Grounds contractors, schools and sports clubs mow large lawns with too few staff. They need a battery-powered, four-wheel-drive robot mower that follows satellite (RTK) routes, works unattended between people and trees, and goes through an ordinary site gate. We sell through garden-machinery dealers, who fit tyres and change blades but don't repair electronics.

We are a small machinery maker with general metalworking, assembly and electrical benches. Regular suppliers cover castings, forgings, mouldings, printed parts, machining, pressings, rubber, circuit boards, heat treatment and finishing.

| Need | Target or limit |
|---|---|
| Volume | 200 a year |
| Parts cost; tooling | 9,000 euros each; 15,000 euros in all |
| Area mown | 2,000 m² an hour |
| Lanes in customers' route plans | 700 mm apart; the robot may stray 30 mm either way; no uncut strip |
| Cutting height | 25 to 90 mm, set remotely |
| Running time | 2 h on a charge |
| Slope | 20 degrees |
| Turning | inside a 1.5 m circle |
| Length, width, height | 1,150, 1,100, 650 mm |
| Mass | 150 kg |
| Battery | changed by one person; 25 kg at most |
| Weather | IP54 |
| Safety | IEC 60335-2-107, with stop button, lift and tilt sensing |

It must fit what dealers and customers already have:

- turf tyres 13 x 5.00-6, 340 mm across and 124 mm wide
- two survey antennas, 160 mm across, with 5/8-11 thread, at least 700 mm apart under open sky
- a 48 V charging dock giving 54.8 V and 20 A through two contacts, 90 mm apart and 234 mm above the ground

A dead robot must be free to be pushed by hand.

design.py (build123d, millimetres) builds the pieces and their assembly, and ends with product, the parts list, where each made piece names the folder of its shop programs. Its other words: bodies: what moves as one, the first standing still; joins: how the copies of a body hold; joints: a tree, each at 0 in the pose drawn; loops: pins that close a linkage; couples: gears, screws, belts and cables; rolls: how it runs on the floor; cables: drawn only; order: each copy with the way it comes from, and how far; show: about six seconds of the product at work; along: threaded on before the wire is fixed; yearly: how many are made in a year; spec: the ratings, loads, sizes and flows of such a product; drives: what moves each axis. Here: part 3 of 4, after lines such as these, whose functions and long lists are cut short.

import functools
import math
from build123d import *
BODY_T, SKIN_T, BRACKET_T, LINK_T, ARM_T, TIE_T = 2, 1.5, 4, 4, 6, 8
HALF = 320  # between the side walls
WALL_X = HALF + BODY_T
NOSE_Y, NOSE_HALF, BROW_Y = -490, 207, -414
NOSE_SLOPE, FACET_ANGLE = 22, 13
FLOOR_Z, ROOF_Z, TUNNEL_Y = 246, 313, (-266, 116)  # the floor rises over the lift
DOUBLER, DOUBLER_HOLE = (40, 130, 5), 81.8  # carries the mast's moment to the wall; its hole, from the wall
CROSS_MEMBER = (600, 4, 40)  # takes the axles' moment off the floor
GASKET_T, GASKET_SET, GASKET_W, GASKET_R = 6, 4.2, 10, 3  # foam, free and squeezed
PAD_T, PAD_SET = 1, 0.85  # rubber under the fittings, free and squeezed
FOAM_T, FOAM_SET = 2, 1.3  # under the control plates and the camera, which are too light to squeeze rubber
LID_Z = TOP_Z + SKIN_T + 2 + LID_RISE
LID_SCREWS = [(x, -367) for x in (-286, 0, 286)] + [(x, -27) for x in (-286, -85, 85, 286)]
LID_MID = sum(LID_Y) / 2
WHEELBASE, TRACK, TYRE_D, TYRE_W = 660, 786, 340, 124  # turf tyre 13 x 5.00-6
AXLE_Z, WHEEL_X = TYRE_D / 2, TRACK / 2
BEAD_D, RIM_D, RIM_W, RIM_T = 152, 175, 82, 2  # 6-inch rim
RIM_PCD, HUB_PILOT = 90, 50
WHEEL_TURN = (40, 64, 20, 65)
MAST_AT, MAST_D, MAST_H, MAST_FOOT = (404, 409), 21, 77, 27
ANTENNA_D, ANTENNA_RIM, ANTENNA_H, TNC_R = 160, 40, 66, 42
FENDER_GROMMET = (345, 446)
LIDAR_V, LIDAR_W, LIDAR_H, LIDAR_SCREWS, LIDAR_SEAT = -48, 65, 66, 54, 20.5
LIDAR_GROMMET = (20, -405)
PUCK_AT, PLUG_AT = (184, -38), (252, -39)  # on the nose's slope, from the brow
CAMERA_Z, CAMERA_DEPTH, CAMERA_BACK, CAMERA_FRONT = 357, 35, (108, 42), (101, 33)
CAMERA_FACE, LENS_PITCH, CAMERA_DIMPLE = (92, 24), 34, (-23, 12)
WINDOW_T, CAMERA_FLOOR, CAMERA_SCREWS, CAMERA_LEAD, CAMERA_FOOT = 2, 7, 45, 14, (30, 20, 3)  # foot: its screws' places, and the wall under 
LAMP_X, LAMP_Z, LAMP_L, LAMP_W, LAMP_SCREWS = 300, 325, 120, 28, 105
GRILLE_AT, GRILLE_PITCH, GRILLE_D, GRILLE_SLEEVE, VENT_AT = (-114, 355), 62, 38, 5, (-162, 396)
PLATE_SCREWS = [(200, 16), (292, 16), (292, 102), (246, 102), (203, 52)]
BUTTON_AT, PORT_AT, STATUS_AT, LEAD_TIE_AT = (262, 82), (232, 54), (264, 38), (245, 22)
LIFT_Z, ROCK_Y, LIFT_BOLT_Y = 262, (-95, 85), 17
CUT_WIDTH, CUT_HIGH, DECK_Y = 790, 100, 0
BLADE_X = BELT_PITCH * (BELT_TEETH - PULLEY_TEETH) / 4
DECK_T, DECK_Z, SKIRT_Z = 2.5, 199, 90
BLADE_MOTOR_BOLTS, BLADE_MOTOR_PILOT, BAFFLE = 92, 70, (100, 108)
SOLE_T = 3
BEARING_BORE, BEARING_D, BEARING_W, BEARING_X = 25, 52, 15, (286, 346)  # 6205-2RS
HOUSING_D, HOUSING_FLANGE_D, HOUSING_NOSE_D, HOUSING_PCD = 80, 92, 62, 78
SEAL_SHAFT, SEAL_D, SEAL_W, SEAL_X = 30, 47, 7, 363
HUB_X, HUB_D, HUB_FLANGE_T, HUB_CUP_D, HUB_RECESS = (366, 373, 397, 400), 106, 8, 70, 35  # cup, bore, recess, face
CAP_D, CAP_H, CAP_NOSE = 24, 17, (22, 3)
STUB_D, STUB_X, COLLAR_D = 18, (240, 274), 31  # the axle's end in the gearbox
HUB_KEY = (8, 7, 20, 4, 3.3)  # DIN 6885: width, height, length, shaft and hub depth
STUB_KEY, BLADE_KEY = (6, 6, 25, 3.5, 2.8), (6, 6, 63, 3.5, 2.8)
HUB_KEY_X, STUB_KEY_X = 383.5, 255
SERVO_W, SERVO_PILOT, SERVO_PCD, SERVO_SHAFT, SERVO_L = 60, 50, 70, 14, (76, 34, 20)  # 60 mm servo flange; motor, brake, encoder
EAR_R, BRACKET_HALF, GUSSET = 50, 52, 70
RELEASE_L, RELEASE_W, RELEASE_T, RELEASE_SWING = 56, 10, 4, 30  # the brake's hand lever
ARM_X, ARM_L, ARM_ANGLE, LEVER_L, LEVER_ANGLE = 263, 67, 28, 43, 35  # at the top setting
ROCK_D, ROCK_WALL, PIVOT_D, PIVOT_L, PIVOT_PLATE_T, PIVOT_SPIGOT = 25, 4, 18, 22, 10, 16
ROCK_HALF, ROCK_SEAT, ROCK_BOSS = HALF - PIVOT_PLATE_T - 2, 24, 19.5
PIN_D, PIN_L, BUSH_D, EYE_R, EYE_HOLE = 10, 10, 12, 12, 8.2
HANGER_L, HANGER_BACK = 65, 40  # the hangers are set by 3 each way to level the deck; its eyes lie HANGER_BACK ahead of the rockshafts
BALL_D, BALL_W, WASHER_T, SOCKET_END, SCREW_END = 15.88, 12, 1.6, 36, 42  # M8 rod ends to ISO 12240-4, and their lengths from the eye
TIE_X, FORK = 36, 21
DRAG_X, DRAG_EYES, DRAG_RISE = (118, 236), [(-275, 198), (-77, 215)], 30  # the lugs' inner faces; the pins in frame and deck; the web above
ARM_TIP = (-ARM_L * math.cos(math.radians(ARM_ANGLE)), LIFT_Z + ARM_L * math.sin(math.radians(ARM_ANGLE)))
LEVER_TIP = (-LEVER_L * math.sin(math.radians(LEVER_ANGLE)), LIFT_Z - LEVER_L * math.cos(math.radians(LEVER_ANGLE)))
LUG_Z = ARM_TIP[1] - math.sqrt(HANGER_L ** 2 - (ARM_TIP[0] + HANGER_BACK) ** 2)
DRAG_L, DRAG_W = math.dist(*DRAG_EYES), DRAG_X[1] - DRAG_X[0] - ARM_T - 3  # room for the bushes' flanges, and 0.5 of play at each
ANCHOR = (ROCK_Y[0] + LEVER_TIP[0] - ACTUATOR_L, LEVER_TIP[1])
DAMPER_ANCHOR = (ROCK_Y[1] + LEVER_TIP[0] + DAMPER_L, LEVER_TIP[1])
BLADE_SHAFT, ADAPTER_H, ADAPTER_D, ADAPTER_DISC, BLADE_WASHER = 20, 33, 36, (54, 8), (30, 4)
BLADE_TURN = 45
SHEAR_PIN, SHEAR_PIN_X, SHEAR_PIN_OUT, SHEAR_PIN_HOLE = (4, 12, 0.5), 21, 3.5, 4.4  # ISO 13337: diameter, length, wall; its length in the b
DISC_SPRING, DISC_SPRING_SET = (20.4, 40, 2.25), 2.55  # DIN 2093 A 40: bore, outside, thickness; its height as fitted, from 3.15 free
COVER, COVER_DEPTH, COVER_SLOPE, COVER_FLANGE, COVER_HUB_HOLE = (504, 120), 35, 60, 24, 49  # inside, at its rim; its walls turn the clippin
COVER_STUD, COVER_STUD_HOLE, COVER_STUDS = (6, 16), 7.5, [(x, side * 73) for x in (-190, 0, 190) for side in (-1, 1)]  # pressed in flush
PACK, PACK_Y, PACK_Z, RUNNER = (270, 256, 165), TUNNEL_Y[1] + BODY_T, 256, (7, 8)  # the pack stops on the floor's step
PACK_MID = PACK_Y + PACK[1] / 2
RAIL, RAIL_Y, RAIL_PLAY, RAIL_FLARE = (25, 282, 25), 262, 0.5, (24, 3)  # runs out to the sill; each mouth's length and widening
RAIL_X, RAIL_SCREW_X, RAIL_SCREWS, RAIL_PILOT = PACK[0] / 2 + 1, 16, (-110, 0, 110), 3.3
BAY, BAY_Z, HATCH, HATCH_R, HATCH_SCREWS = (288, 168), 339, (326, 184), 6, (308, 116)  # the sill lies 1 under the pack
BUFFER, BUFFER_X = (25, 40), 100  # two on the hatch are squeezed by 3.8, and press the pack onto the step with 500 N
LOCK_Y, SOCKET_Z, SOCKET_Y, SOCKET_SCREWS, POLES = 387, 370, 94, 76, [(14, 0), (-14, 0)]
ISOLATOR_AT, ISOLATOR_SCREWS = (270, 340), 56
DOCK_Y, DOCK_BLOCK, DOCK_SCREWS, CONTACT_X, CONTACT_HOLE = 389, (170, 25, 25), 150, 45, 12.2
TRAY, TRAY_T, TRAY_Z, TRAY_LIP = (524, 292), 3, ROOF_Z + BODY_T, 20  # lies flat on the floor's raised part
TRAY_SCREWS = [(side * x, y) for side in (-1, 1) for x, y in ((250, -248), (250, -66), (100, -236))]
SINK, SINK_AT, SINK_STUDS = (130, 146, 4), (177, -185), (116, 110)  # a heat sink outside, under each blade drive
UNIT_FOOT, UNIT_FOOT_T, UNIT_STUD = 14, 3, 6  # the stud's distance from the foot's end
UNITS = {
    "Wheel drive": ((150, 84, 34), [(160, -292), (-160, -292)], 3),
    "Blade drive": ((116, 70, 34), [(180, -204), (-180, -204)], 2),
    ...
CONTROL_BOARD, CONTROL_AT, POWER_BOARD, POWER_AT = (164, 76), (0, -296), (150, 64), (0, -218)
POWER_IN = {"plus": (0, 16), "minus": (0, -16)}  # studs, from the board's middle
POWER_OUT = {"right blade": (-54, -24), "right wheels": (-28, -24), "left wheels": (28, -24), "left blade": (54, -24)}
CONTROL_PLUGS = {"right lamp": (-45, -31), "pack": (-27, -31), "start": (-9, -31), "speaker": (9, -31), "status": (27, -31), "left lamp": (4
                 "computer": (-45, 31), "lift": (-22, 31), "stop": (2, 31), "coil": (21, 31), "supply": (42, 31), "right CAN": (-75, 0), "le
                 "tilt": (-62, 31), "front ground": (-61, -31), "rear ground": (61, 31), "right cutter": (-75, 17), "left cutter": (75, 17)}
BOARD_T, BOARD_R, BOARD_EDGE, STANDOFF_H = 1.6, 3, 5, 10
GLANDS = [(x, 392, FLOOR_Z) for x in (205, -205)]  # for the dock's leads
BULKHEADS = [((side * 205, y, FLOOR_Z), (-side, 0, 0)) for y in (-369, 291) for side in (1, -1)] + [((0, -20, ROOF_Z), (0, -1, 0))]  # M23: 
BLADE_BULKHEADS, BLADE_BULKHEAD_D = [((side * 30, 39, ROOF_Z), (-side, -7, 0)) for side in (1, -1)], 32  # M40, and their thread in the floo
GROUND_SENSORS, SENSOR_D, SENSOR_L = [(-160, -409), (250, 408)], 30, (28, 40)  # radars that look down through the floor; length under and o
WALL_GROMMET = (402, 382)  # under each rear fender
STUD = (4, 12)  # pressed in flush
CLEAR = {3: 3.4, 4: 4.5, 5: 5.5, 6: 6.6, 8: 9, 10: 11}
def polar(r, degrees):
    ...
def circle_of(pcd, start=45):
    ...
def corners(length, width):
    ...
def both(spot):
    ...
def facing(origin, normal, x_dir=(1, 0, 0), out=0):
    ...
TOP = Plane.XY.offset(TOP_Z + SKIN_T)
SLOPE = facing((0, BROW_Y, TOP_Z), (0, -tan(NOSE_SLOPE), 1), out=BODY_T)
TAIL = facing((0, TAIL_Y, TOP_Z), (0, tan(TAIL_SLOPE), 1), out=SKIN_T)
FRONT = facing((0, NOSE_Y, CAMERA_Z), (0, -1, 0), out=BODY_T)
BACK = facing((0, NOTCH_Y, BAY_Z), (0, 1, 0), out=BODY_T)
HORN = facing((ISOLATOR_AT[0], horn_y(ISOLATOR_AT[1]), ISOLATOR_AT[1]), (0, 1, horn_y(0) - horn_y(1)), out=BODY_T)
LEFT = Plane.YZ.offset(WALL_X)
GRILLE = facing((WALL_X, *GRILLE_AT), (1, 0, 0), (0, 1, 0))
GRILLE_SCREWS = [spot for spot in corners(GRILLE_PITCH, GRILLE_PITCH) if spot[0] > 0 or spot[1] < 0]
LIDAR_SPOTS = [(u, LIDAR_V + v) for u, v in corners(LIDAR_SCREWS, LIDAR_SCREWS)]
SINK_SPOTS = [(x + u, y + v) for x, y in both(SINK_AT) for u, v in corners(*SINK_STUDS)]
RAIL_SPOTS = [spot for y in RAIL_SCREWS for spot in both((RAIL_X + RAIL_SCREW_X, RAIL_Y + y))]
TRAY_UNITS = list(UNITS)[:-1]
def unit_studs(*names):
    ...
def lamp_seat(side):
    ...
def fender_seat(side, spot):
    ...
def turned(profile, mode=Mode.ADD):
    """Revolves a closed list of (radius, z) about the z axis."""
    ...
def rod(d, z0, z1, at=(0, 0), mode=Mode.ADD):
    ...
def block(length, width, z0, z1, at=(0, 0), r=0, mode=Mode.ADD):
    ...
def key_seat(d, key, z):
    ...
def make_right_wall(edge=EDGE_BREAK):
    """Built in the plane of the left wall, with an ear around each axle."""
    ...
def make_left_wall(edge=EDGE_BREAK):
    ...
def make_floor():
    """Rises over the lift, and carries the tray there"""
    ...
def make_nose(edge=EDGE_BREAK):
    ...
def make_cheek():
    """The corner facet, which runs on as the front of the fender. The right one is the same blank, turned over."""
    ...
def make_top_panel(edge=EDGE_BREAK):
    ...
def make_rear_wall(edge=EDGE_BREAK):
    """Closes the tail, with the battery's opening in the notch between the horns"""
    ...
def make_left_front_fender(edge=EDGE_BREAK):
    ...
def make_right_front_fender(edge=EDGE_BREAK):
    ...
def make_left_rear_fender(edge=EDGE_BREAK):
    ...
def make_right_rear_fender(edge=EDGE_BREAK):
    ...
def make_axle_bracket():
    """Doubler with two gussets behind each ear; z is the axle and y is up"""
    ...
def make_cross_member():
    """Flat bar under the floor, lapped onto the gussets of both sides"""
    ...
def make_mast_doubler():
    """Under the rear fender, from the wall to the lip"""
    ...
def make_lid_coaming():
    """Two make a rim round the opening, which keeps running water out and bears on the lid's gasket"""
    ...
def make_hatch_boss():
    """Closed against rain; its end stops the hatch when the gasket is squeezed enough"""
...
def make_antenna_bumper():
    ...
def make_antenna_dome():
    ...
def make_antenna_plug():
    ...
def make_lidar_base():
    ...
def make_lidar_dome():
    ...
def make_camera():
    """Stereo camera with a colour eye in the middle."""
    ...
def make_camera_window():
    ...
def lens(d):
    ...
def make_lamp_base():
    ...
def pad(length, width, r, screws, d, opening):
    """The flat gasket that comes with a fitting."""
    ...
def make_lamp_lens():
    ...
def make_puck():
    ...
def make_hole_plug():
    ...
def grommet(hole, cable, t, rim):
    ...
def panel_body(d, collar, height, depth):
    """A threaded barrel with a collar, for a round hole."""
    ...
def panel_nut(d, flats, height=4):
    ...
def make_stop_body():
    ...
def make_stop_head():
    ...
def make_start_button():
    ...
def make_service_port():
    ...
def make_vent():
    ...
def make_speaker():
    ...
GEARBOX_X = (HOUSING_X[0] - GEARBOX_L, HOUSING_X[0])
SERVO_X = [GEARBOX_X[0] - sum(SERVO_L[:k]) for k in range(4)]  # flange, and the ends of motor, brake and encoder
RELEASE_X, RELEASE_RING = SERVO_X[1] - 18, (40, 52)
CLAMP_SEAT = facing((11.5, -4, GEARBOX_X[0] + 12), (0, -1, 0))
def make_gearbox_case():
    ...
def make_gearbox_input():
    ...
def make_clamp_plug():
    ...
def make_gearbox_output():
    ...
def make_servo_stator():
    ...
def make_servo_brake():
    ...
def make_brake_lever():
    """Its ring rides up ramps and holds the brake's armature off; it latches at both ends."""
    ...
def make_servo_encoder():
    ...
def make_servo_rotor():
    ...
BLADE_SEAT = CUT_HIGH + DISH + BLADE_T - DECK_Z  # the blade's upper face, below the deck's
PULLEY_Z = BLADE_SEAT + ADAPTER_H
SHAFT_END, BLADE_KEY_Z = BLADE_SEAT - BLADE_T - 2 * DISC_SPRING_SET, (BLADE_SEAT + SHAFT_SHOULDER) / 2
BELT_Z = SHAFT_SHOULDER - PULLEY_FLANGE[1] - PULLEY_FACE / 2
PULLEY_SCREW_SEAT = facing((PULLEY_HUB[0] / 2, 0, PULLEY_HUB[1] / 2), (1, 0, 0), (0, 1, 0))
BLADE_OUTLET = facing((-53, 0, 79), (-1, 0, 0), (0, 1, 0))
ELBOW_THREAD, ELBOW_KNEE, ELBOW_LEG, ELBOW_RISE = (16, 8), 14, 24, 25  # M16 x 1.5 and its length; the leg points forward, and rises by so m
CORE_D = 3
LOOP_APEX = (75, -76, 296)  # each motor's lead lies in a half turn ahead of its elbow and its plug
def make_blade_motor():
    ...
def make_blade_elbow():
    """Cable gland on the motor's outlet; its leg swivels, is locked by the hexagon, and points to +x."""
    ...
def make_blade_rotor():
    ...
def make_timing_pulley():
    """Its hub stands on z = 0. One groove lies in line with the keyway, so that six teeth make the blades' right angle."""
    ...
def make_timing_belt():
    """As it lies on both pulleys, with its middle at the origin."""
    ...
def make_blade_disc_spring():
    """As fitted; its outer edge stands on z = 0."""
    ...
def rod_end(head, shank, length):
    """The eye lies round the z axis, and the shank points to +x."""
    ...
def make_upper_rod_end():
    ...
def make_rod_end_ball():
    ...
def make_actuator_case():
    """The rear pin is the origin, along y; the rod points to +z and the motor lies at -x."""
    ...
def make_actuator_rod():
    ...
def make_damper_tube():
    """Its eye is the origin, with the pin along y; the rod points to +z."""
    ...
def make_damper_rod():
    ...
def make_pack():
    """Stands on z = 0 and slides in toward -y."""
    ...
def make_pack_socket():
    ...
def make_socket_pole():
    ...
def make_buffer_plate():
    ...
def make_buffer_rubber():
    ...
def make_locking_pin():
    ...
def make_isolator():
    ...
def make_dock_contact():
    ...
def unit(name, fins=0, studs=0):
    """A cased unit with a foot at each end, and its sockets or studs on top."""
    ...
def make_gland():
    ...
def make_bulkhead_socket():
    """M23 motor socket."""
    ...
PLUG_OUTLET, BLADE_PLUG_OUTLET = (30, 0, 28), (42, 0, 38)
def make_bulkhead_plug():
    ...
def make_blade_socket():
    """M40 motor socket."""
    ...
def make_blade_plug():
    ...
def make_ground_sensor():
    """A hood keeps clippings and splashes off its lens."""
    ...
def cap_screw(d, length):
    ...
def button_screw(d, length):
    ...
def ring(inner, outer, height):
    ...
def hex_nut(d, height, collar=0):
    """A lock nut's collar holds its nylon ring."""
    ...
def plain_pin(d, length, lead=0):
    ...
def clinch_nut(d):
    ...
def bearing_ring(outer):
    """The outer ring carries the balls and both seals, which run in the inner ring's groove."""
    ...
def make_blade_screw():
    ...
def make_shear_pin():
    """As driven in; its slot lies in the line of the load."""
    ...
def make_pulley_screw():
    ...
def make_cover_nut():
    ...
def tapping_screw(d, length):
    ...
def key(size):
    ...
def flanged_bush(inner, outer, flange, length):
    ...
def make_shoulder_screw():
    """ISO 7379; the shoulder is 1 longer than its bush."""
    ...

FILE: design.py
CLEVIS_GRIP, DRAG_GRIP = FORK + 2 * ARM_T + 0.3, DRAG_X[1] + ARM_T - DRAG_X[0] + 0.5
E_CLIPS = {6: (5, 11, 0.7, 4.1), 10: (8, 16, 1, 6.5)}  # DIN 6799, by the pin: groove, outside, thickness, mouth


def clevis_pin(d, grip, length):
    groove, _, t, _ = E_CLIPS[d]
    with BuildPart() as part:
        rod(1.6 * d, 0, 0.3 * d)
        rod(d - 0.04, -length, 0)
        chamfer(part.edges().group_by(Axis.Z)[0], 0.8)
        turned([(groove / 2, -grip), (d, -grip), (d, -grip - t - 0.05), (groove / 2, -grip - t - 0.05)], Mode.SUBTRACT)
    return part.part


def e_clip(d):
    groove, outside, t, mouth = E_CLIPS[d]
    with BuildPart() as clip:
        add(ring(groove, outside, t))
        block(outside, mouth, 0, t, (outside / 2, 0), mode=Mode.SUBTRACT)
    return clip.part


def make_circlip():
    with BuildPart() as clip:
        add(ring(46, CLIP_GROOVE[0], 2))
        block(7.6, 30, 0, 2, (0, -15), mode=Mode.SUBTRACT)
    return clip.part


def make_shaft_seal():
    r, h, w = SEAL_SHAFT / 2, (SEAL_D - SEAL_SHAFT) / 2, SEAL_W
    with BuildPart() as seal:
        turned([(r + a * h, b * w) for a, b in ((0.93, 0), (1, 0.1), (1, 0.9), (0.93, 1), (0.2, 1), (0, 0.95), (0, 0.9), (0.2, 0.72), (0, 0.28), (0.2, 0.05),
                                                (0.32, 0.2), (0.27, 0.72), (0.74, 0.72), (0.74, 0))])
    return seal.part


# ---------------------------------------------------------------- Where the copies go


def at(plane, u=0, v=0, w=0):
    return plane.location * Pos(u, v, w)


def behind(plane, u=0, v=0, depth=BODY_T):
    """On the far face of a sheet, pointing away from it."""
    return plane.location * Pos(u, v, -depth) * Rot(180, 0, 0)


def sideways(x, spot, angle=0, side=1):
    """At (y, z) = spot, x out from the middle on that side; z points outward and x along the angle."""
    return facing((side * x, *spot), (side, 0, 0), (0, *polar(1, angle))).location


def upright(x, y, z, way, side=1):
    """A lug that stands (way = 1) or hangs (way = -1), with its inner face at x."""
    return sideways(x, (y, z), 0 if way * side > 0 else 180, side)


SIDES, HOME = (1, -1), Location()
CORNERS = {"front left": (1, -1), "rear left": (1, 1), "front right": (-1, -1), "rear right": (-1, 1)}
AXLES = [facing((0, end * WHEELBASE / 2, AXLE_Z), (side, 0, 0), (0, side, 0)).location for side, end in CORNERS.values()]
WHEELS = [axle * Rot(0, 0, turn - 45) for axle, turn in zip(AXLES, WHEEL_TURN)]
RIMS = [wheel * Pos(0, 0, WHEEL_X) for wheel in WHEELS]
DECK = Pos(0, DECK_Y, DECK_Z)
SPINDLES = [DECK * Pos(side * BLADE_X, 0, 0) * Rot(0, 0, 90 - 90 * side) for side in SIDES]
BLADES = [spindle * Rot(0, 0, turn) for spindle, turn in zip(SPINDLES, (-BLADE_TURN, BLADE_TURN))]
PULLEYS = [blade * Pos(0, 0, PULLEY_Z) for blade in BLADES]
ELBOWS = [facing((spindle * BLADE_OUTLET.location).position, (-side, 0, 0), (0, *polar(1, 180 - ELBOW_RISE))).location for spindle, side in zip(SPINDLES, SIDES)]
BRAKES = [axle * Rot(0, 0, 90 - 90 * side * end) for axle, (side, end) in zip(AXLES, CORNERS.values())]  # their levers point away from the deck
MASTS = [fender_seat(side, MAST_AT).location for side in SIDES]
ANTENNAS = [mast * Pos(0, 0, MAST_H) * Rot(0, 0, turn) for mast, turn in zip(MASTS, (78, -48))]
CHEEKS = [HOME, Rot(0, 0, -FACET_ANGLE) * Pos(0, 2 * (NOSE_Y * math.cos(math.radians(FACET_ANGLE)) - NOSE_HALF * math.sin(math.radians(FACET_ANGLE))) - BODY_T, 0) * Rot(0, 0, 180 - FACET_ANGLE)]
HANGS = [(y, side) for y in ROCK_Y for side in SIDES]
HANGER_ANGLE = math.degrees(math.atan2(LUG_Z - ARM_TIP[1], -HANGER_BACK - ARM_TIP[0]))
HANGER_EYES = [((y + u, z), side) for u, z in (ARM_TIP, (-HANGER_BACK, LUG_Z)) for y, side in HANGS]  # four in the arms, then four in the deck
HANGER_X = ARM_X + ARM_T + WASHER_T + BALL_W / 2
UPPER_ENDS = [sideways(HANGER_X, eye, HANGER_ANGLE, side) for eye, side in HANGER_EYES[:4]]
LEVER_EYES = [(y + LEVER_TIP[0], LEVER_TIP[1]) for y in ROCK_Y]
DRAG_MID, DRAG_ANGLE = (sum(DRAG_X) + ARM_T) / 2, math.degrees(math.atan2(DRAG_EYES[1][1] - DRAG_EYES[0][1], DRAG_EYES[1][0] - DRAG_EYES[0][0]))
DRAG_PINS = [(eye, side) for eye in DRAG_EYES for side in SIDES]
DRAG_LANES = [x for inner in DRAG_X for x in (inner, -inner - ARM_T)]
ACTUATOR = facing((0, *ANCHOR), (0, 1, 0), (0, 0, -1)).location
DAMPER_X = -TIE_X - ARM_T - PIN_L / 2
DAMPER_LUG_X, DAMPER_GRIP = DAMPER_X - PIN_L / 2 - ARM_T, PIN_L + 2 * ARM_T + 0.3
DAMPER = facing((DAMPER_X, *DAMPER_ANCHOR), (0, -1, 0), (0, 0, 1)).location
LINK_EYES = [(eye, 1) for eye in LEVER_EYES] + [(LEVER_EYES[1], -1)]  # two for the tie rod, one for the damper
ON_TRAY = Plane.XY.offset(TRAY_Z + TRAY_T)
BOARD_Z = TRAY_Z + STANDOFF_H
FLOOR, ROOF = Plane.XY.offset(FLOOR_Z + BODY_T), Plane.XY.offset(ROOF_Z + BODY_T)
SOCKET = facing((0, SOCKET_Y, SOCKET_Z), (0, 1, 0))
PLATE_SPOTS = [(side * u, v) for side in SIDES for u, v in PLATE_SCREWS]
LAMP_SPOTS = [(lamp_seat(side), u) for side in SIDES for u in (LAMP_SCREWS / 2, -LAMP_SCREWS / 2)]
GRILLE_RAISED = [spot for spot in GRILLE_SCREWS if spot[0] == spot[1]]
UNIT_STUDS = [(ON_TRAY, spot) for spot in TRAY_STUDS] + [(FLOOR, spot) for spot in unit_studs("Brake chopper")]
UNDER_FLOOR = [Pos(*spot) * Rot(180, 0, 0) for spot in GLANDS] + [facing(spot, (0, 0, -1), outlet).location for spot, outlet in BULKHEADS]
UNDER_ROOF = [facing(spot, (0, 0, -1), outlet).location for spot, outlet in BLADE_BULKHEADS]
SEALED, BLADE_SOCKETS = [[place * Pos(0, 0, PAD_SET) for place in places] for places in (UNDER_FLOOR, UNDER_ROOF)]
BUFFERS = [at(BACK, *spot, GASKET_SET) * Rot(180, 0, 0) for spot in both((BUFFER_X, 0))]
UNDER_PLATE, ON_PLATE, ON_NOSE, ON_HORN, ON_SLOPE = TAIL.offset(FOAM_SET), TAIL.offset(FOAM_SET + BODY_T), FRONT.offset(FOAM_SET), HORN.offset(PAD_SET), SLOPE.offset(PAD_SET)
CROSS_Y = BRACKET_HALF + BRACKET_T + CROSS_MEMBER[1] / 2  # ahead of each axle
STOP, START = BUTTON_AT, (-BUTTON_AT[0], BUTTON_AT[1])


def each(part, places):
    return [place * part for place in places]


def unit_seat(name):
    return ON_TRAY if name in TRAY_UNITS else FLOOR


def units(name, **features):
    return each(unit(name, **features), [at(unit_seat(name), *spot) for spot in UNITS[name][1]])


if __name__ == "__main__":
    assembly = Compound(children=[
        HOME * make_floor(),  # Floor-1
        HOME * make_left_wall(),  # Left wall-1
        Pos(-HALF - WALL_X, 0, 0) * make_right_wall(),  # Right wall-1
        HOME * make_nose(),  # Nose-1
        *each(make_cheek(), CHEEKS),  # Cheek
        HOME * make_top_panel(),  # Top panel-1
        HOME * make_rear_wall(),  # Rear wall-1
        HOME * make_left_front_fender(),  # Left front fender-1
        HOME * make_right_front_fender(),  # Right front fender-1
        HOME * make_left_rear_fender(),  # Left rear fender-1
        HOME * make_right_rear_fender(),  # Right rear fender-1
        *each(make_axle_bracket(), AXLES),  # Axle bracket
        *each(make_cross_member(), [Pos(0, end * WHEELBASE / 2 - CROSS_Y, FLOOR_Z) for end in (-1, 1)]),  # Cross member
        *each(make_mast_doubler(), [mast * Pos(0, 0, -SKIN_T - DOUBLER[2]) * Rot(0, 0, turn) for mast, turn in zip(MASTS, (0, 180))]),  # Mast doubler
        *each(make_lid_coaming(), [at(TOP, 0, LID_MID) * Rot(0, 0, turn) for turn in (0, 180)]),  # Lid coaming
        *each(make_hatch_boss(), [at(BACK, *p, -BODY_T) for p in corners(*HATCH_SCREWS)]),  # Hatch boss
        *each(make_lid_post(), [at(TOP, *p) for p in LID_SCREWS]),  # Lid post
        *each(make_drag_lug(), [sideways(x, DRAG_EYES[0]) for x in DRAG_LANES]),  # Drag lug
        *each(make_actuator_lug(), [upright(x, ANCHOR[0], FLOOR_Z, -1) for x in (FORK / 2, -FORK / 2 - ARM_T)]),  # Actuator lug
        *each(make_damper_lug(), [upright(x, DAMPER_ANCHOR[0], FLOOR_Z, -1) for x in (DAMPER_X + PIN_L / 2, DAMPER_LUG_X)]),  # Damper lug
        at(FLOOR, 0, LOCK_Y) * make_lock_block(),  # Lock block-1
        at(ROOF, 0, SOCKET_Y) * make_socket_bracket(),  # Socket bracket-1
        *each(clinch_nut(6), [behind(ROOF, *p) for p in TRAY_SCREWS]),  # Tray nut
        *each(clinch_nut(5), [at(FLOOR, *p) for p in both((DOCK_SCREWS / 2, DOCK_Y))]),  # Dock nut
        *each(clinch_nut(5), [behind(GRILLE, *p) for p in GRILLE_SCREWS]),  # Grille nut
        *each(clinch_nut(5), [behind(TAIL, *p, SKIN_T) for p in PLATE_SPOTS]),  # Plate nut
        *each(clinch_nut(5), [behind(HORN, *p) for p in both((ISOLATOR_SCREWS / 2, 0))]),  # Isolator nut
        *each(clinch_nut(5), [behind(SOCKET, *p) for p in both((SOCKET_SCREWS / 2, 0))]),  # Socket nut
        *each(clinch_nut(4), [behind(seat, u) for seat, u in LAMP_SPOTS]),  # Lamp nut
        *each(clinch_nut(3), [behind(SLOPE, *p) for p in LIDAR_SPOTS]),  # Lidar nut
        *each(clinch_nut(3), [behind(FRONT, *p) for p in both((CAMERA_SCREWS / 2, 0))]),  # Camera nut
        *each(plain_pin(*STUD), [at(ROOF, *p) * Rot(180, 0, 0) for p in SINK_SPOTS]),  # Sink stud
        *each(make_heat_sink(), [Pos(*p, ROOF_Z) for p in both(SINK_AT)]),  # Heat sink
        *each(hex_nut(4, 3.2, 1.8), [behind(ROOF, *p, BODY_T + SINK[2]) for p in SINK_SPOTS]),  # Sink nut

        Pos(0, LID_MID, LID_Z - GASKET_T) * make_lid_gasket(),  # Lid gasket-1
        HOME * make_lid(),  # Lid-1
        *each(ring(6.4, 12, 1.6), [Pos(*p, LID_Z + BODY_T) for p in LID_SCREWS]),  # Lid washer
        *each(cap_screw(6, 12), [Pos(*p, LID_Z + BODY_T + 1.6) for p in LID_SCREWS]),  # Lid screw

        *each(make_bearing_housing(), AXLES),  # Bearing housing
        *each(cap_screw(8, 20), [axle * Pos(*p, WALL_X) for axle in AXLES for p in circle_of(HOUSING_PCD)]),  # Housing screw
        *each(bearing_ring(True), [axle * Pos(0, 0, x) for axle in AXLES for x in BEARING_X]),  # Bearing outer ring
        *each(bearing_ring(False), [axle * Pos(0, 0, x) for axle in AXLES for x in BEARING_X]),  # Bearing inner ring
        *each(make_bearing_spacer(), [axle * Pos(0, 0, BEARING_X[0] + BEARING_W) for axle in AXLES]),  # Bearing spacer
        *each(make_circlip(), [axle * Pos(0, 0, BEARING_X[0] - 2) for axle in AXLES]),  # Circlip
        *each(make_shaft_seal(), [axle * Pos(0, 0, SEAL_X) for axle in AXLES]),  # Shaft seal
        *each(make_seal_sleeve(), [axle * Pos(0, 0, BEARING_X[1] + BEARING_W) for axle in AXLES]),  # Seal sleeve
        *each(make_axle(), WHEELS),  # Axle
        *each(key(HUB_KEY), [wheel * at(key_seat(BEARING_BORE, HUB_KEY, HUB_KEY_X)) for wheel in WHEELS]),  # Hub key
        *each(key(STUB_KEY), [wheel * at(key_seat(STUB_D, STUB_KEY, STUB_KEY_X)) for wheel in WHEELS]),  # Gearbox key
        *each(make_gearbox_case(), AXLES),  # Gearbox case
        *each(make_gearbox_output(), WHEELS),  # Gearbox output
        *each(make_gearbox_input(), AXLES),  # Gearbox input
        *each(cap_screw(4, 12), [axle * at(CLAMP_SEAT) for axle in AXLES]),  # Clamp screw
        *each(make_clamp_plug(), [axle * at(CLAMP_SEAT, w=SERVO_W / 2 - 4) for axle in AXLES]),  # Clamp plug
        *each(cap_screw(5, 20), [axle * Pos(*p, GEARBOX_X[1] - 8) * Rot(180, 0, 0) for axle in AXLES for p in circle_of(SERVO_PCD, 0)]),  # Gearbox screw
        *each(make_servo_stator(), AXLES),  # Wheel motor stator
        *each(make_servo_brake(), BRAKES),  # Wheel motor brake
        *each(make_brake_lever(), [brake * Pos(0, 0, RELEASE_X) * Rot(0, 0, -RELEASE_SWING / 2) for brake in BRAKES]),  # Brake lever
        *each(make_servo_encoder(), AXLES),  # Wheel motor encoder
        *each(make_servo_rotor(), AXLES),  # Wheel motor rotor
        *each(cap_screw(5, 16), [axle * Pos(*p, SERVO_X[0] - 7) * Rot(180, 0, 0) for axle in AXLES for p in circle_of(SERVO_PCD)]),  # Motor screw
        *each(make_hub(), WHEELS),  # Hub
        *each(make_hub_cap(), [wheel * Pos(0, 0, HUB_X[2]) for wheel in WHEELS]),  # Hub cap
        *each(cap_screw(10, 25), [wheel * Pos(0, 0, HUB_X[2] + CAP_H - 11) for wheel in WHEELS]),  # Hub screw
        *each(make_tyre(), RIMS),  # Tyre
        *each(make_outer_rim(), RIMS),  # Outer rim
        *each(make_inner_rim(), [rim * Rot(180, 0, 0) for rim in RIMS]),  # Inner rim
        *each(cap_screw(8, 12), [rim * Pos(*p, RIM_T) for rim in RIMS for p in circle_of(RIM_PCD)]),  # Rim screw

        *each(make_pivot_plate(), [sideways(x, (0, LIFT_Z)) for x in (HALF - PIVOT_PLATE_T, -HALF)]),  # Pivot plate
        *each(make_pivot_pin(), [sideways(HALF - PIVOT_PLATE_T, (y, LIFT_Z), 0, side) for y, side in HANGS]),  # Pivot pin
        *each(ring(10.5, 20, 2), [sideways(WALL_X, (y, LIFT_Z), 0, side) for y in (*ROCK_Y, LIFT_BOLT_Y) for side in SIDES]),  # Lift washer
        *each(button_screw(10, 20), [sideways(WALL_X + 2, (y, LIFT_Z), 0, side) for y, side in HANGS]),  # Pivot screw

        *each(button_screw(10, 16), [sideways(WALL_X + 2, (LIFT_BOLT_Y, LIFT_Z), 0, side) for side in SIDES]),  # Pivot plate screw
        *each(make_rockshaft(), [sideways(0, (y, LIFT_Z)) for y in ROCK_Y]),  # Rockshaft
        *each(flanged_bush(PIVOT_D, PIVOT_D + 2, 26, 17), [sideways(ROCK_HALF, (y, LIFT_Z), 0, side) for y, side in HANGS]),  # Rockshaft bush
        *each(make_lift_arm(), [sideways(ARM_X, (y, LIFT_Z), 180 - ARM_ANGLE, side) for y, side in HANGS]),  # Lift arm
        *each(make_tie_lever(), [sideways(TIE_X, (y, LIFT_Z), 270 - LEVER_ANGLE, side) for y, side in zip((*ROCK_Y, ROCK_Y[1]), (1, 1, -1))]),  # Tie lever
        *each(make_fork_lever(), [sideways(x, (ROCK_Y[0], LIFT_Z), 270 - LEVER_ANGLE) for x in (FORK / 2, -FORK / 2 - ARM_T)]),  # Fork lever
        *each(make_upper_rod_end(), UPPER_ENDS),  # Upper rod end
        *each(rod_end(24, 8, SCREW_END), [sideways(HANGER_X, eye, HANGER_ANGLE + 180, side) for eye, side in HANGER_EYES[4:]]),  # Lower rod end
        *each(hex_nut(8, 4), [end * Pos(SOCKET_END, 0, 0) * Rot(0, 90, 90) for end in UPPER_ENDS]),  # Hanger lock nut
        *each(make_rod_end_ball(), UPPER_ENDS),  # Upper ball
        *each(make_rod_end_ball(), [sideways(HANGER_X, eye, 0, side) for eye, side in HANGER_EYES[4:]]),  # Lower ball
        *each(ring(8.4, 16, WASHER_T), [sideways(ARM_X + ARM_T, eye, 0, side) for eye, side in HANGER_EYES]),  # Hanger washer
        *each(cap_screw(8, 30), [sideways(HANGER_X + BALL_W / 2, eye, 0, side) for eye, side in HANGER_EYES]),  # Hanger screw
        *each(hex_nut(8, 6.8, 2.4), [sideways(-ARM_X, eye, 0, -side) for eye, side in HANGER_EYES]),  # Hanger nut
        sideways(TIE_X + ARM_T + 1, LEVER_EYES[0]) * make_tie_rod(),  # Tie rod-1
        *each(flanged_bush(PIN_D, BUSH_D, 18, TIE_T + 1), [sideways(-TIE_X - ARM_T - 1, eye, 0, -1) for eye in LEVER_EYES]),  # Tie bush
        *each(make_shoulder_screw(), [sideways(TIE_X + ARM_T, eye, 0, side) for eye, side in LINK_EYES]),  # Link pin
        *each(hex_nut(8, 6.8), [sideways(-TIE_X, eye, 0, -side) for eye, side in LINK_EYES]),  # Link nut
        DAMPER * make_damper_tube(),  # Damper tube-1
        DAMPER * make_damper_rod(),  # Damper rod-1
        sideways(-DAMPER_LUG_X, DAMPER_ANCHOR, 0, -1) * clevis_pin(PIN_D, DAMPER_GRIP, 28),  # Damper pin-1
        sideways(DAMPER_LUG_X + DAMPER_GRIP + 0.02, DAMPER_ANCHOR, 90) * e_clip(PIN_D),  # Damper clip-1
        *each(make_drag_link(), [sideways(side * DRAG_MID, DRAG_EYES[0], DRAG_ANGLE) for side in SIDES]),  # Drag link
        *each(flanged_bush(PIN_D, BUSH_D, 18, LINK_T + 1), [sideways(way * side * DRAG_MID + DRAG_W / 2, eye, 0, way) for side in SIDES for way in SIDES for eye in DRAG_EYES]),  # Link bush
        *each(clevis_pin(PIN_D, DRAG_GRIP, 130), [sideways(-DRAG_X[0], eye, 0, -side) for eye, side in DRAG_PINS]),  # Drag pin
        *each(e_clip(PIN_D), [sideways(DRAG_X[0] + DRAG_GRIP + 0.02, eye, turn, side) for (eye, side), turn in zip(DRAG_PINS, (90, 90, 270, 270))]),  # Drag clip
        ACTUATOR * make_actuator_case(),  # Actuator case-1
        ACTUATOR * make_actuator_rod(),  # Actuator rod-1
        *each(clevis_pin(6, CLEVIS_GRIP, 37), [sideways(FORK / 2 + ARM_T, eye, 0, -1) for eye in (ANCHOR, LEVER_EYES[0])]),  # Clevis pin
        *each(e_clip(6), [sideways(CLEVIS_GRIP - FORK / 2 - ARM_T + 0.02, eye, 90) for eye in (ANCHOR, LEVER_EYES[0])]),  # Clevis clip

        DECK * make_deck_top(),  # Deck top-1
        *each(make_deck_skirt(), [Pos(0, DECK_Y, SKIRT_Z) * Rot(0, 0, turn) for turn in (0, 180)]),  # Deck skirt
        *each(make_skirt_lip(), [Pos(BLADE_X, DECK_Y, SKIRT_Z), Pos(-BLADE_X, DECK_Y, SKIRT_Z + SOLE_T) * Rot(0, 180, 0)]),  # Skirt lip
        *each(make_baffle(), [Pos(0, DECK_Y, SKIRT_Z + SOLE_T) * Rot(0, 0, turn) for turn in (0, 180)]),  # Baffle
        Pos(0, DECK_Y, SKIRT_Z) * Rot(0, 0, 180) * make_front_skid(),  # Front skid-1
        Pos(0, DECK_Y, SKIRT_Z) * make_rear_skid(),  # Rear skid-1
        *each(make_hanger_rib(), [sideways(x, (DECK_Y, DECK_Z)) for x in (ARM_X, -ARM_X - ARM_T)]),  # Hanger rib
        *each(make_drag_rib(), [sideways(x, (DECK_Y, DECK_Z)) for x in DRAG_LANES[:2]]),  # Drag rib
        *each(make_drag_ear(), [upright(x, DRAG_EYES[1][0], DECK_Z, 1) for x in DRAG_LANES[2:]]),  # Drag ear
        *each(make_blade_motor(), SPINDLES),  # Blade motor stator
        *each(make_blade_rotor(), BLADES),  # Blade motor rotor
        *each(make_blade_elbow(), ELBOWS),  # Blade motor elbow
        *each(ring(8.4, 16, WASHER_T), [spindle * behind(Plane.XY, *p, DECK_T) for spindle in SPINDLES for p in corners(BLADE_MOTOR_BOLTS, BLADE_MOTOR_BOLTS)]),  # Blade motor washer
        *each(button_screw(8, 16), [spindle * behind(Plane.XY, *p, DECK_T + WASHER_T) for spindle in SPINDLES for p in corners(BLADE_MOTOR_BOLTS, BLADE_MOTOR_BOLTS)]),  # Blade motor screw
        *each(key(BLADE_KEY), [blade * at(key_seat(BLADE_SHAFT, BLADE_KEY, BLADE_KEY_Z)) for blade in BLADES]),  # Blade key
        *each(make_timing_pulley(), PULLEYS),  # Timing pulley
        *each(make_pulley_screw(), [pulley * at(PULLEY_SCREW_SEAT) for pulley in PULLEYS]),  # Pulley screw
        DECK * Pos(0, 0, BELT_Z) * make_timing_belt(),  # Timing belt-1
        DECK * Pos(0, 0, -DECK_T - COVER_DEPTH) * make_belt_cover(),  # Belt cover-1
        *each(plain_pin(*COVER_STUD), [DECK * behind(Plane.XY, *p, 0) for p in COVER_STUDS]),  # Cover stud
        *each(make_cover_nut(), [DECK * behind(Plane.XY, *p, DECK_T + BODY_T) for p in COVER_STUDS]),  # Cover nut
        *each(make_blade_adapter(), [blade * Pos(0, 0, BLADE_SEAT) for blade in BLADES]),  # Blade adapter
        *each(make_shear_pin(), [blade * Pos(*p, BLADE_SEAT - SHEAR_PIN_OUT) for blade in BLADES for p in both((SHEAR_PIN_X, 0))]),  # Shear pin
        *each(make_blade(), [blade * Pos(0, 0, CUT_HIGH - DECK_Z) for blade in BLADES]),  # Blade
        *each(make_blade_disc_spring(), [blade * Pos(0, 0, SHAFT_END + DISC_SPRING_SET) * Rot(turn, 0, 0) for turn in (0, 180) for blade in BLADES]),  # Blade disc spring
        *each(make_blade_washer(), [blade * behind(Plane.XY, depth=-SHAFT_END) for blade in BLADES]),  # Blade washer
        *each(make_blade_screw(), [blade * behind(Plane.XY, depth=BLADE_WASHER[1] - SHAFT_END) for blade in BLADES]),  # Blade screw

        *each(make_battery_rail(), [at(FLOOR, 0, RAIL_Y) * Rot(0, 0, turn) * Pos(RAIL_X, 0, 0) for turn in (0, 180)]),  # Battery rail
        *each(tapping_screw(4.2, 16), [behind(FLOOR, *p) for p in RAIL_SPOTS]),  # Rail screw
        at(SOCKET) * make_pack_socket(),  # Pack socket-1
        *each(make_socket_pole(), [at(SOCKET, *p) for p in POLES]),  # Socket pole
        *each(cap_screw(5, 10), [at(SOCKET, *p, 4) for p in both((SOCKET_SCREWS / 2, 0))]),  # Socket screw
        Pos(0, PACK_MID, PACK_Z) * make_pack(),  # Battery-1
        Pos(0, LOCK_Y, PACK_Z + 17) * make_locking_pin(),  # Locking pin-1
        at(BACK) * make_hatch_gasket(),  # Hatch gasket-1
        at(BACK, w=GASKET_SET) * make_hatch(),  # Hatch-1
        *each(make_buffer_plate(), BUFFERS),  # Buffer plate
        *each(make_buffer_rubber(), BUFFERS),  # Buffer rubber
        *each(button_screw(6, 8), [at(BACK, *p, GASKET_SET + BODY_T) for p in both((BUFFER_X, 0))]),  # Buffer screw
        *each(cap_screw(5, 10), [at(BACK, *p, GASKET_SET + BODY_T) for p in corners(*HATCH_SCREWS)]),  # Hatch screw
        at(HORN) * pad(ISOLATOR_SCREWS + 14, 52, 6, ISOLATOR_SCREWS, CLEAR[5], 42),  # Isolator gasket-1
        at(ON_HORN) * make_isolator(),  # Isolator-1
        *each(cap_screw(5, 10), [at(ON_HORN, *p, 4) for p in both((ISOLATOR_SCREWS / 2, 0))]),  # Isolator screw
        Pos(0, DOCK_Y, FLOOR_Z) * make_dock_block(),  # Dock block-1
        *each(make_dock_contact(), [Pos(0, DOCK_Y, FLOOR_Z) * at(seat) for seat in DOCK_CONTACTS]),  # Dock contact
        *each(panel_nut(12, 17), [Pos(0, DOCK_Y, FLOOR_Z) * at(seat, w=-DOCK_BLOCK[1] / 2) for seat in DOCK_CONTACTS]),  # Contact nut
        *each(cap_screw(5, 30), [behind(FLOOR, *p, BODY_T + DOCK_BLOCK[2]) for p in both((DOCK_SCREWS / 2, DOCK_Y))]),  # Dock screw
        *each(ring(20, 25, PAD_T), UNDER_FLOOR),  # Gland washer
        *each(make_gland(), SEALED[:2]),  # Gland
        *each(make_bulkhead_socket(), SEALED[2:]),  # Bulkhead socket
        *each(make_bulkhead_plug(), SEALED[2:]),  # Bulkhead plug
        *each(panel_nut(20, 26, 6), [place * Pos(0, 0, -BODY_T) for place in UNDER_FLOOR]),  # Gland nut
        *each(ring(BLADE_BULKHEAD_D, 40, PAD_T), UNDER_ROOF),  # Blade socket washer
        *each(make_blade_socket(), BLADE_SOCKETS),  # Blade socket
        *each(make_blade_plug(), BLADE_SOCKETS),  # Blade plug
        *each(panel_nut(BLADE_BULKHEAD_D, 39, 7), [place * Pos(0, 0, -BODY_T) for place in UNDER_ROOF]),  # Blade socket nut
        *each(make_ground_sensor(), [behind(FLOOR, *p) for p in GROUND_SENSORS]),  # Ground sensor
        *each(panel_nut(SENSOR_D, 36, 5), [behind(FLOOR, *p, 0) for p in GROUND_SENSORS]),  # Sensor nut

        at(ON_TRAY) * make_tray(),  # Tray-1
        *each(cap_screw(6, 10), [at(ON_TRAY, *p) for p in TRAY_SCREWS]),  # Tray screw
        *each(plain_pin(*STUD), [at(seat, *p, -TRAY_T if seat is ON_TRAY else -BODY_T) for seat, p in UNIT_STUDS]),  # Unit stud
        *each(hex_nut(4, 3.2, 1.8), [at(seat, *p, UNIT_FOOT_T) for seat, p in UNIT_STUDS]),  # Unit nut
        *units("Wheel drive", fins=14),  # Wheel drive
        *units("Blade drive", fins=10),  # Blade drive
        *units("Computer", fins=12),  # Computer
        *units("RTK receiver"),  # RTK receiver
        *units("Radio"),  # Radio
        *units("Converter", fins=8),  # Converter
        *units("Contactor", studs=2),  # Contactor
        *units("Main fuse", studs=2),  # Main fuse
        *units("Tilt switch"),  # Tilt switch
        *units("Brake chopper", fins=14),  # Brake chopper
        *each(ring(3, 4.2, STANDOFF_H), [Pos(*p, TRAY_Z) for p in BOARD_SCREWS]),  # Standoff
        Pos(*CONTROL_AT, BOARD_Z) * make_control_board(),  # Control board-1
        Pos(*POWER_AT, BOARD_Z) * make_power_board(),  # Power board-1
        *each(cap_screw(3, 8), [Pos(*p, BOARD_Z + BOARD_T) for p in BOARD_SCREWS]),  # Board screw

        *each(make_mast(), MASTS),  # Mast
        *each(ring(10.5, 20, 2), [mast * behind(Plane.XY, depth=SKIN_T + DOUBLER[2]) for mast in MASTS]),  # Mast washer
        *each(button_screw(10, 25), [mast * behind(Plane.XY, depth=SKIN_T + DOUBLER[2] + 2) for mast in MASTS]),  # Mast screw
        *each(make_antenna_base(), ANTENNAS),  # Antenna base
        *each(make_antenna_bumper(), ANTENNAS),  # Antenna bumper
        *each(make_antenna_dome(), ANTENNAS),  # Antenna dome
        *each(make_antenna_plug(), [antenna * Pos(TNC_R, 0, 0) for antenna in ANTENNAS]),  # Antenna plug
        *each(grommet(30, 5, SKIN_T, 3), [at(fender_seat(side, FENDER_GROMMET)) for side in SIDES]),  # Fender grommet
        *each(grommet(12, 5, BODY_T, 2), [sideways(WALL_X, WALL_GROMMET, 0, side) for side in SIDES]),  # Wall grommet
        at(SLOPE, 0, LIDAR_V) * make_lidar_gasket(),  # Lidar gasket-1
        at(ON_SLOPE, 0, LIDAR_V) * make_lidar_base(),  # Lidar base-1
        at(ON_SLOPE, 0, LIDAR_V) * make_lidar_dome(),  # Lidar dome-1
        *each(cap_screw(3, 25), [at(ON_SLOPE, *p, LIDAR_SEAT) for p in LIDAR_SPOTS]),  # Lidar screw
        at(TOP, *LIDAR_GROMMET) * grommet(12, 4, SKIN_T, 1.5),  # Lidar grommet-1
        *each(make_puck(), [at(SLOPE, *p) for p in both(PUCK_AT)]),  # Puck
        *each(panel_nut(12, 17), [at(SLOPE, *p, -BODY_T) for p in both(PUCK_AT)]),  # Puck nut
        *each(make_hole_plug(), [at(SLOPE, *p) for p in both(PLUG_AT)]),  # Hole plug
        at(FRONT) * make_camera_gasket(),  # Camera gasket-1
        at(ON_NOSE) * make_camera_housing(),  # Camera housing-1
        at(ON_NOSE) * make_camera(),  # Camera-1
        at(ON_NOSE, w=CAMERA_DEPTH - WINDOW_T) * make_camera_window(),  # Camera window-1
        at(ON_NOSE, w=CAMERA_DEPTH - WINDOW_T) * make_camera_seal(),  # Camera seal-1
        *each(lens(19), [at(ON_NOSE, *p, CAMERA_DEPTH - WINDOW_T) for p in both((LENS_PITCH, 0))]),  # Depth lens
        at(ON_NOSE, w=CAMERA_DEPTH - WINDOW_T) * lens(13),  # Colour lens-1
        *each(cap_screw(3, 10), [at(ON_NOSE) * at(seat) for seat in CAMERA_BACK_SEATS]),  # Camera housing screw
        *each(cap_screw(3, 8), [at(ON_NOSE) * at(foot, w=CAMERA_FOOT[2]) for foot in CAMERA_FEET]),  # Camera screw
        *each(pad(LAMP_L, LAMP_W, LAMP_W / 2 - 1, LAMP_SCREWS, CLEAR[4], 8), [at(lamp_seat(side)) for side in SIDES]),  # Lamp gasket
        *each(make_lamp_base(), [at(lamp_seat(side)) for side in SIDES]),  # Lamp base
        *each(make_lamp_lens(), [at(lamp_seat(side)) for side in SIDES]),  # Lamp lens
        *each(button_screw(4, 12), [at(seat, u, 0, 6) for seat, u in LAMP_SPOTS]),  # Lamp screw
        at(GRILLE) * make_grille(),  # Grille-1
        *each(cap_screw(5, 8), [at(GRILLE, *p, SKIN_T) for p in GRILLE_SCREWS if p not in GRILLE_RAISED]),  # Grille screw
        *each(ring(5.3, 10, GRILLE_SLEEVE), [at(GRILLE, *p, SKIN_T) for p in GRILLE_RAISED]),  # Grille sleeve
        *each(cap_screw(5, 12), [at(GRILLE, *p, SKIN_T + GRILLE_SLEEVE) for p in GRILLE_RAISED]),  # Sleeve screw
        at(GRILLE, w=-BODY_T) * make_speaker(),  # Speaker-1
        at(LEFT, *VENT_AT) * make_vent(),  # Vent-1
        at(LEFT, *VENT_AT, -BODY_T) * panel_nut(12, 17),  # Vent nut-1
        *each(make_plate_gasket(), [at(TAIL), at(TAIL, w=FOAM_T) * Rot(0, 180, 0)]),  # Plate gasket
        at(UNDER_PLATE) * make_left_control_plate(),  # Left control plate-1
        at(UNDER_PLATE) * make_right_control_plate(),  # Right control plate-1
        *each(cap_screw(5, 8), [at(ON_PLATE, *p) for p in PLATE_SPOTS]),  # Plate screw
        at(ON_PLATE, *LEAD_TIE_AT) * ring(3.2, 7, 0.5),  # Lead tie seal-1
        at(ON_PLATE, *LEAD_TIE_AT, 0.5) * button_screw(3, 8),  # Lead tie screw-1
        behind(UNDER_PLATE, *LEAD_TIE_AT, 0) * hex_nut(3, 2.4),  # Lead tie nut-1
        at(ON_PLATE, *STOP) * make_stop_body(),  # Stop body-1
        at(ON_PLATE, *STOP) * make_stop_head(),  # Stop head-1
        at(ON_PLATE, *START) * make_start_button(),  # Start button-1
        *each(panel_nut(16, 19), [at(UNDER_PLATE, *p) for p in (STOP, START)]),  # Button nut
        *each(panel_body(8, 12, 2.5, 18), [at(ON_PLATE, *p) for p in both(STATUS_AT)]),  # Status lamp
        *each(panel_nut(8, 11, 3), [at(UNDER_PLATE, *p) for p in both(STATUS_AT)]),  # Status nut
        at(ON_PLATE, *PORT_AT) * make_service_port(),  # Service port-1
        at(UNDER_PLATE, *PORT_AT) * panel_nut(12, 17),  # Port nut-1
    ])

# ---------------------------------------------------------------- Harness
# 48 V rail: pack (48 Ah, 100 A steady, 200 A for 10 s) - socket 200 A - main fuse 125 A - isolator 200 A - contactor 200 A - M8 studs 250 A on the power board, in 25 mm2.
#   Four bolted 40 A fuses on 85 A studs feed the two dual wheel drives (2 x 10 A steady) and the two blade drives (21 A steady), through 45 A plugs and 2 x 6 mm2.
#   Each drive draws 40 A at most, which gives its peak torque at full speed: with the converter, 85 A at rated load and 163 A at all peaks. Mowing takes 24 A on average.
#   The brake chopper hangs on the board's studs, and burns what the drives give back when the pack is full or cut off.
#   Each wheel motor (25 A peak) has one cable from its drive for phases, brake, the release lever's switch and encoder, parted under the floor at a 30 A plug, as is the
#   actuator's. Each blade motor (42 A peak, its drive 50 A) has one for phases, in 4 mm2, and Hall sensors, parted at a 70 A plug.
#   The belt ties the two blade motors: the left drive holds the speed and the right one takes its torque over CAN; both brake if their Hall counts part.
# 12 V rail: converter (10 A, with its own fuse), fed ahead of the contactor. It supplies the control board, and through it the lift actuator
#   (3 A, bridge U3, with its potentiometer) and the speaker (U5); behind the 2 A fuse F2 the lamps (Q2), the status lamps (Q3, Q4), both relays, the ground
#   sensors and the contactor's coil (Q1), 1.2 A in all; behind the 4 A fuse F1 the computer, which powers lidar, camera, RTK receiver and radio, 2.4 A in all.
# 5 V rail: regulator on the control board (0.2 A) for its processor, watchdog and CAN transceiver. The drives, the computer and the pack's BMS hang on CAN,
#   which is terminated on the board (R13, R14), and has a dual TVS diode at each of its four plugs (D4 to D7).
# Stop: the button's first contact lies in series with the relay K1, which holds itself and feeds the contactor's coil; its second pole enables the wheel drives and
#   feeds the blades' loop. If the button opens, or the watchdog (U6) runs out, K1 drops: the drives lose power and enable, the wheel brakes close,
#   the blade drives short their phases. Only the start button pulls it in again, through the contactor's mirror contact, so not if that has welded.
#   The button's second contact blocks the lift's bridge (Q5, Q6), and tells the processor.
# Lift and tilt: the tilt switch and both ground sensors lie in series with the relay K2, which enables the blade drives and nothing else, so the robot can still be
#   backed out by the handset. Each sensor ranges the soil through the grass, 226 under its lens, and closes only from 140 to 266: it opens when its end of the robot
#   is lifted by 40, when its lens is covered, and without an echo. The processor reads each contact and both distances, tries the sensors through their test input
#   before each start, and drops K2 itself (Q8) if a distance freezes on the move or jumps by 30, or if the inertial sensor finds the body rising while two wheels run
#   unloaded. K2 stays out until the operator starts the blades anew. With the blades running the robot reverses at 0.5 m/s at most.
# Without power, a lever on each wheel brake is latched open, and the robot is pushed; its switch keeps that drive off until it is put back.
# Dock: two contacts, 54.8 V and 20 A, lead in 4 mm2 to the pack's charging port, which is fused and blocks the way back, so that they lie dead.
# The cables' ties, ring lugs and the plugs inside the body are left out
RISE, FALL, AHEAD, ASTERN = (0, 0, 1), (0, 0, -1), (0, -1, 0), (0, 1, 0)


def point(place, *xyz):
    return tuple((place * Pos(*xyz)).position)


def socket(name, copy, k, row):
    (length, width, height), places, plugs = UNITS[name]
    x, y = places[copy]
    return x + (k - (plugs - 1) / 2) * (length - 2 * UNIT_FOOT) / plugs, y + row * (width - 16) / 2, unit_seat(name).origin.Z + height


def stud(name, side):
    (length, _, height), [(x, y)], _ = UNITS[name]
    return x + side * (length - 46) / 2, y, TRAY_Z + TRAY_T + height


def on_board(board_at, spot):
    return board_at[0] + spot[0], board_at[1] + spot[1], BOARD_Z + BOARD_T


def plug(name):
    return on_board(CONTROL_AT, CONTROL_PLUGS[name])


def cable(d, *way, colour="black"):
    """Each stop on the way is a point, (point, direction) or (body, point, direction)."""
    stops = [("frame", s, None) if not isinstance(s[0], (tuple, str)) else s if isinstance(s[0], str) else ("frame", *s) for s in way]
    through = []
    for k, (body, spot, heading) in enumerate(stops):
        heading = heading or sum(((Vector(b[1]) - Vector(a[1])).normalized() for a, b in zip(stops[max(k - 1, 0):k + 1], stops[max(k, 1):k + 2])), Vector())
        through.append([body, [round(v, 2) for v in spot], [round(v, 3) for v in Vector(heading).normalized()]])
    return {"d": d, "finish": f"{colour} rubber", "through": through}


def jumper(d, start, end, rise, colour="black"):
    """An arch between two terminals on the tray."""
    return cable(d, (start, RISE), (((start[0] + end[0]) / 2, (start[1] + end[1]) / 2, max(start[2], end[2]) + rise), (end[0] - start[0], end[1] - start[1], 0)), (end, FALL), colour=colour)


def s_bend(d, start, end, colour):
    """Two equal arcs between ends that point the same way."""
    (a, heading), (b, _) = start, end
    chord = (Vector(b) - Vector(a)).normalized()
    return cable(d, start, (tuple((Vector(a) + Vector(b)) / 2), tuple(chord * 2 * chord.dot(Vector(heading)) - Vector(heading))), end, colour=colour)


def in_elbow(k, x, z, heading):
    return "deck", point(ELBOWS[k], x, 0, z), tuple(Vector(point(ELBOWS[k], *heading)) - ELBOWS[k].position)


def down_gland(k):
    x, y, z = GLANDS[k]
    return ((x, y, z + 14), FALL), ((x, y, z - 29), FALL)


def to_bulkhead(k):
    return point(SEALED[2 + k], 0, 0, -9), FALL


def from_bulkhead(k):
    return point(SEALED[2 + k], *PLUG_OUTLET), BULKHEADS[k][1]


def blade_bulkhead(k):
    """The cable's end on the socket inside, and its start at the plug outside."""
    return (point(BLADE_SOCKETS[k], 0, 0, -10), FALL), (point(BLADE_SOCKETS[k], *BLADE_PLUG_OUTLET), BLADE_BULKHEADS[k][1])


def through_face(place, outer, inner):
    """Straight through a wall, against the z axis of the place."""
    heading = tuple(-Plane(place).z_dir)
    return (point(place, 0, 0, outer), heading), (point(place, 0, 0, -inner), heading)


def lead_of(place, depth):
    return point(place, 0, 0, -depth), tuple(-Plane(place).z_dir)


def side_cables(side):
    c, s, name = SIDES.index(side), side, "left" if side > 0 else "right"
    motor_plug = [(point(AXLES[2 * c + k], 0, SERVO_W / 2 + 9, SERVO_X[1] + 27), (-s, 0, 0)) for k in (0, 1)]
    antenna = lead_of(ANTENNAS[c] * Pos(TNC_R, 0, 0), 24)
    mouth = in_elbow(c, ELBOW_LEG, ELBOW_KNEE, (-1, 0, 0))
    return [
        jumper(9, on_board(POWER_AT, POWER_OUT[f"{name} wheels"]), socket("Wheel drive", c, 1 - s, 1), 50, "red"),
        jumper(9, on_board(POWER_AT, POWER_OUT[f"{name} blade"]), socket("Blade drive", c, c, -1), 48, "red"),
        jumper(4, plug(f"{name} CAN"), socket("Wheel drive", c, 1, -1), 22, "green"),
        jumper(4, socket("Wheel drive", c, 1, 1), socket("Blade drive", c, 1 - c, -1), 22, "green"),
        cable(9, (socket("Wheel drive", c, 1 - s, -1), RISE), ((s * 162, -349, 400), (s, -0.5, 0)), ((s * 205, -369, 345), FALL), to_bulkhead(c), colour="orange"),
        cable(9, (socket("Wheel drive", c, 1 + s, 1), RISE), ((s * 227, -206, 404), ASTERN), ((s * 232, -60, 398), ASTERN), (s * 214, 215, 355), to_bulkhead(2 + c), colour="orange"),
        *[s_bend(9, from_bulkhead(2 * k + c), motor_plug[k], "orange") for k in (0, 1)],
        jumper(3, plug(f"{name} cutter"), socket("Blade drive", c, 1 - c, 1), 62, "yellow"),
        cable(10, (socket("Blade drive", c, c, 1), RISE), ((s * 180, -125, 407 + 9 * s), ASTERN), (s * 82, 4, 396), blade_bulkhead(c)[0], colour="orange"),
        cable(10, blade_bulkhead(c)[1], ((s * LOOP_APEX[0], *LOOP_APEX[1:]), (s, 0, 0.2)),  # bends on a radius of 44 or more through the whole lift
              mouth, colour="orange"),
        cable(CORE_D, mouth, in_elbow(c, 3 * CORE_D, ELBOW_KNEE, (-1, 0, 0)), in_elbow(c, 0, ELBOW_KNEE - 3 * CORE_D, FALL),
              in_elbow(c, 0, -ELBOW_THREAD[1] - 2, FALL)),
        cable(5, antenna, *through_face(at(fender_seat(s, FENDER_GROMMET)), 6, 5), (s * 353, 421, 385), *through_face(sideways(WALL_X, WALL_GROMMET, 0, s), 6, 6),
              ((s * 290, 362, 384), AHEAD), ((s * 290, 120, 420), AHEAD), (s * 130 - 40, 20, 425), (s * 20 - 62, -40, 400), (socket("RTK receiver", 0, 1 - c, 1), FALL)),
        cable(3, lead_of(at(SLOPE, s * PUCK_AT[0], PUCK_AT[1]), 12), ((s * 170, -400, 395), ASTERN), ((s * 50 - 40, -300, 428), ASTERN), (s * 13 - 62, -205, 412), (socket("Radio", 0, 1 - c, -1), FALL)),
        cable(7, ((s * 4, SOCKET_Y - 16, SOCKET_Z - 6), AHEAD), ((s * 50, 15, 348), (s, 0, 0)), (s * 160, 70, 345), ((s * 186, 290, 340), ASTERN), *down_gland(c),
              ((s * 171, 385, 184), (-s, -0.3, 0)), (s * 122, 362, 218), ((s * 76, 338, 232), (-s, 0, 0)), ((s * CONTACT_X, DOCK_Y - DOCK_BLOCK[1] / 2 - 8, FLOOR_Z - DOCK_BLOCK[2] / 2), ASTERN),
              colour="red" if s > 0 else "black"),
        cable(4, *through_face(at(lamp_seat(s)), 0, 8), (s * 255, -410, 345), (s * 70, -365, 378), (plug(f"{name} lamp"), FALL)),
    ]


CABLES = [
    cable(9, lead_of(at(SOCKET, *POLES[0]), 18), (50, -40, 402), (stud("Main fuse", -1), FALL), colour="red"),
    cable(9, (stud("Main fuse", 1), RISE), ((140, -40, 402), (1, 2, 0)), ((250, 200, 385), ASTERN), lead_of(at(ON_HORN, -11), 38)[:1] + (tuple(HORN.z_dir),), colour="red"),
    cable(9, lead_of(at(ON_HORN, 11), 38), ((275, 200, 400), AHEAD), (205, -20, 420), (125, -116, 426), (stud("Contactor", 1), FALL), colour="red"),
    jumper(9, stud("Contactor", -1), on_board(POWER_AT, POWER_IN["plus"]), 44, "red"),
    cable(9, lead_of(at(SOCKET, *POLES[1]), 18), ((-26, -100, 385), AHEAD), (-14, -205, 390), (on_board(POWER_AT, POWER_IN["minus"]), FALL)),
    jumper(4, stud("Contactor", 1), socket("Converter", 0, 0, 1), 22, "red"),
    jumper(4, on_board(POWER_AT, POWER_IN["minus"]), socket("Converter", 0, 0, -1), 62),
    jumper(5, socket("Converter", 0, 1, -1), plug("supply"), 72, "red"),
    jumper(4, plug("coil"), socket("Contactor", 0, 0, -1), 40, "blue"),
    jumper(5, plug("computer"), socket("Computer", 0, 3, -1), 40, "blue"),
    jumper(4, socket("RTK receiver", 0, 0, -1), socket("Computer", 0, 3, 1), 24, "grey"),
    jumper(4, socket("Radio", 0, 0, 1), socket("Computer", 0, 2, 1), 36, "grey"),
    jumper(4, plug("tilt"), socket("Tilt switch", 0, 0, -1), 58, "yellow"),
    cable(4, lead_of(behind(FLOOR, *GROUND_SENSORS[0]), SENSOR_L[1]), (-140, -400, 350), ((-90, -352, 382), (1, 0.8, 0)), (plug("front ground"), FALL), colour="yellow"),
    cable(4, lead_of(behind(FLOOR, *GROUND_SENSORS[1]), SENSOR_L[1]), ((240, 350, 335), AHEAD), ((228, 150, 345), AHEAD), (120, -20, 432), ((75, -215, 432), AHEAD), (plug("rear ground"), FALL), colour="yellow"),
    *[cable(5, (socket("Brake chopper", 0, k, -1), RISE), ((x, -349, 304), (0, -1, 0.7)), ((x, -366, 335), RISE), ((x / 2, -310, 395), ASTERN), (on_board(POWER_AT, POWER_IN[pole]), FALL), colour=colour)
      for k, x, pole, colour in ((0, -34, "minus", "black"), (1, 34, "plus", "red"))],
    cable(7, (plug("lift"), RISE), ((-12, -215, 408), ASTERN), ((-12, -75, 405), ASTERN), to_bulkhead(4)),
    cable(7, from_bulkhead(4), ((0, ROCK_Y[0], ROOF_Z - 22), AHEAD), ("actuator", point(ACTUATOR, -38, 0, 102), AHEAD)),
    cable(4, (point(at(ON_SLOPE), LIDAR_GROMMET[0], LIDAR_V + LIDAR_W / 2 + 10, 15), tuple(SLOPE.y_dir)), *through_face(at(TOP, *LIDAR_GROMMET), 0, 6),
          ((-20, -370, 415), (-1, 1, 0)), ((-150, -215, 430), ASTERN), (socket("Computer", 0, 2, -1), FALL)),
    cable(5, *through_face(at(ON_NOSE), CAMERA_FLOOR, 10), (-60, -390, 395), ((-180, -230, 424), ASTERN), (socket("Computer", 0, 1, -1), FALL), colour="blue"),
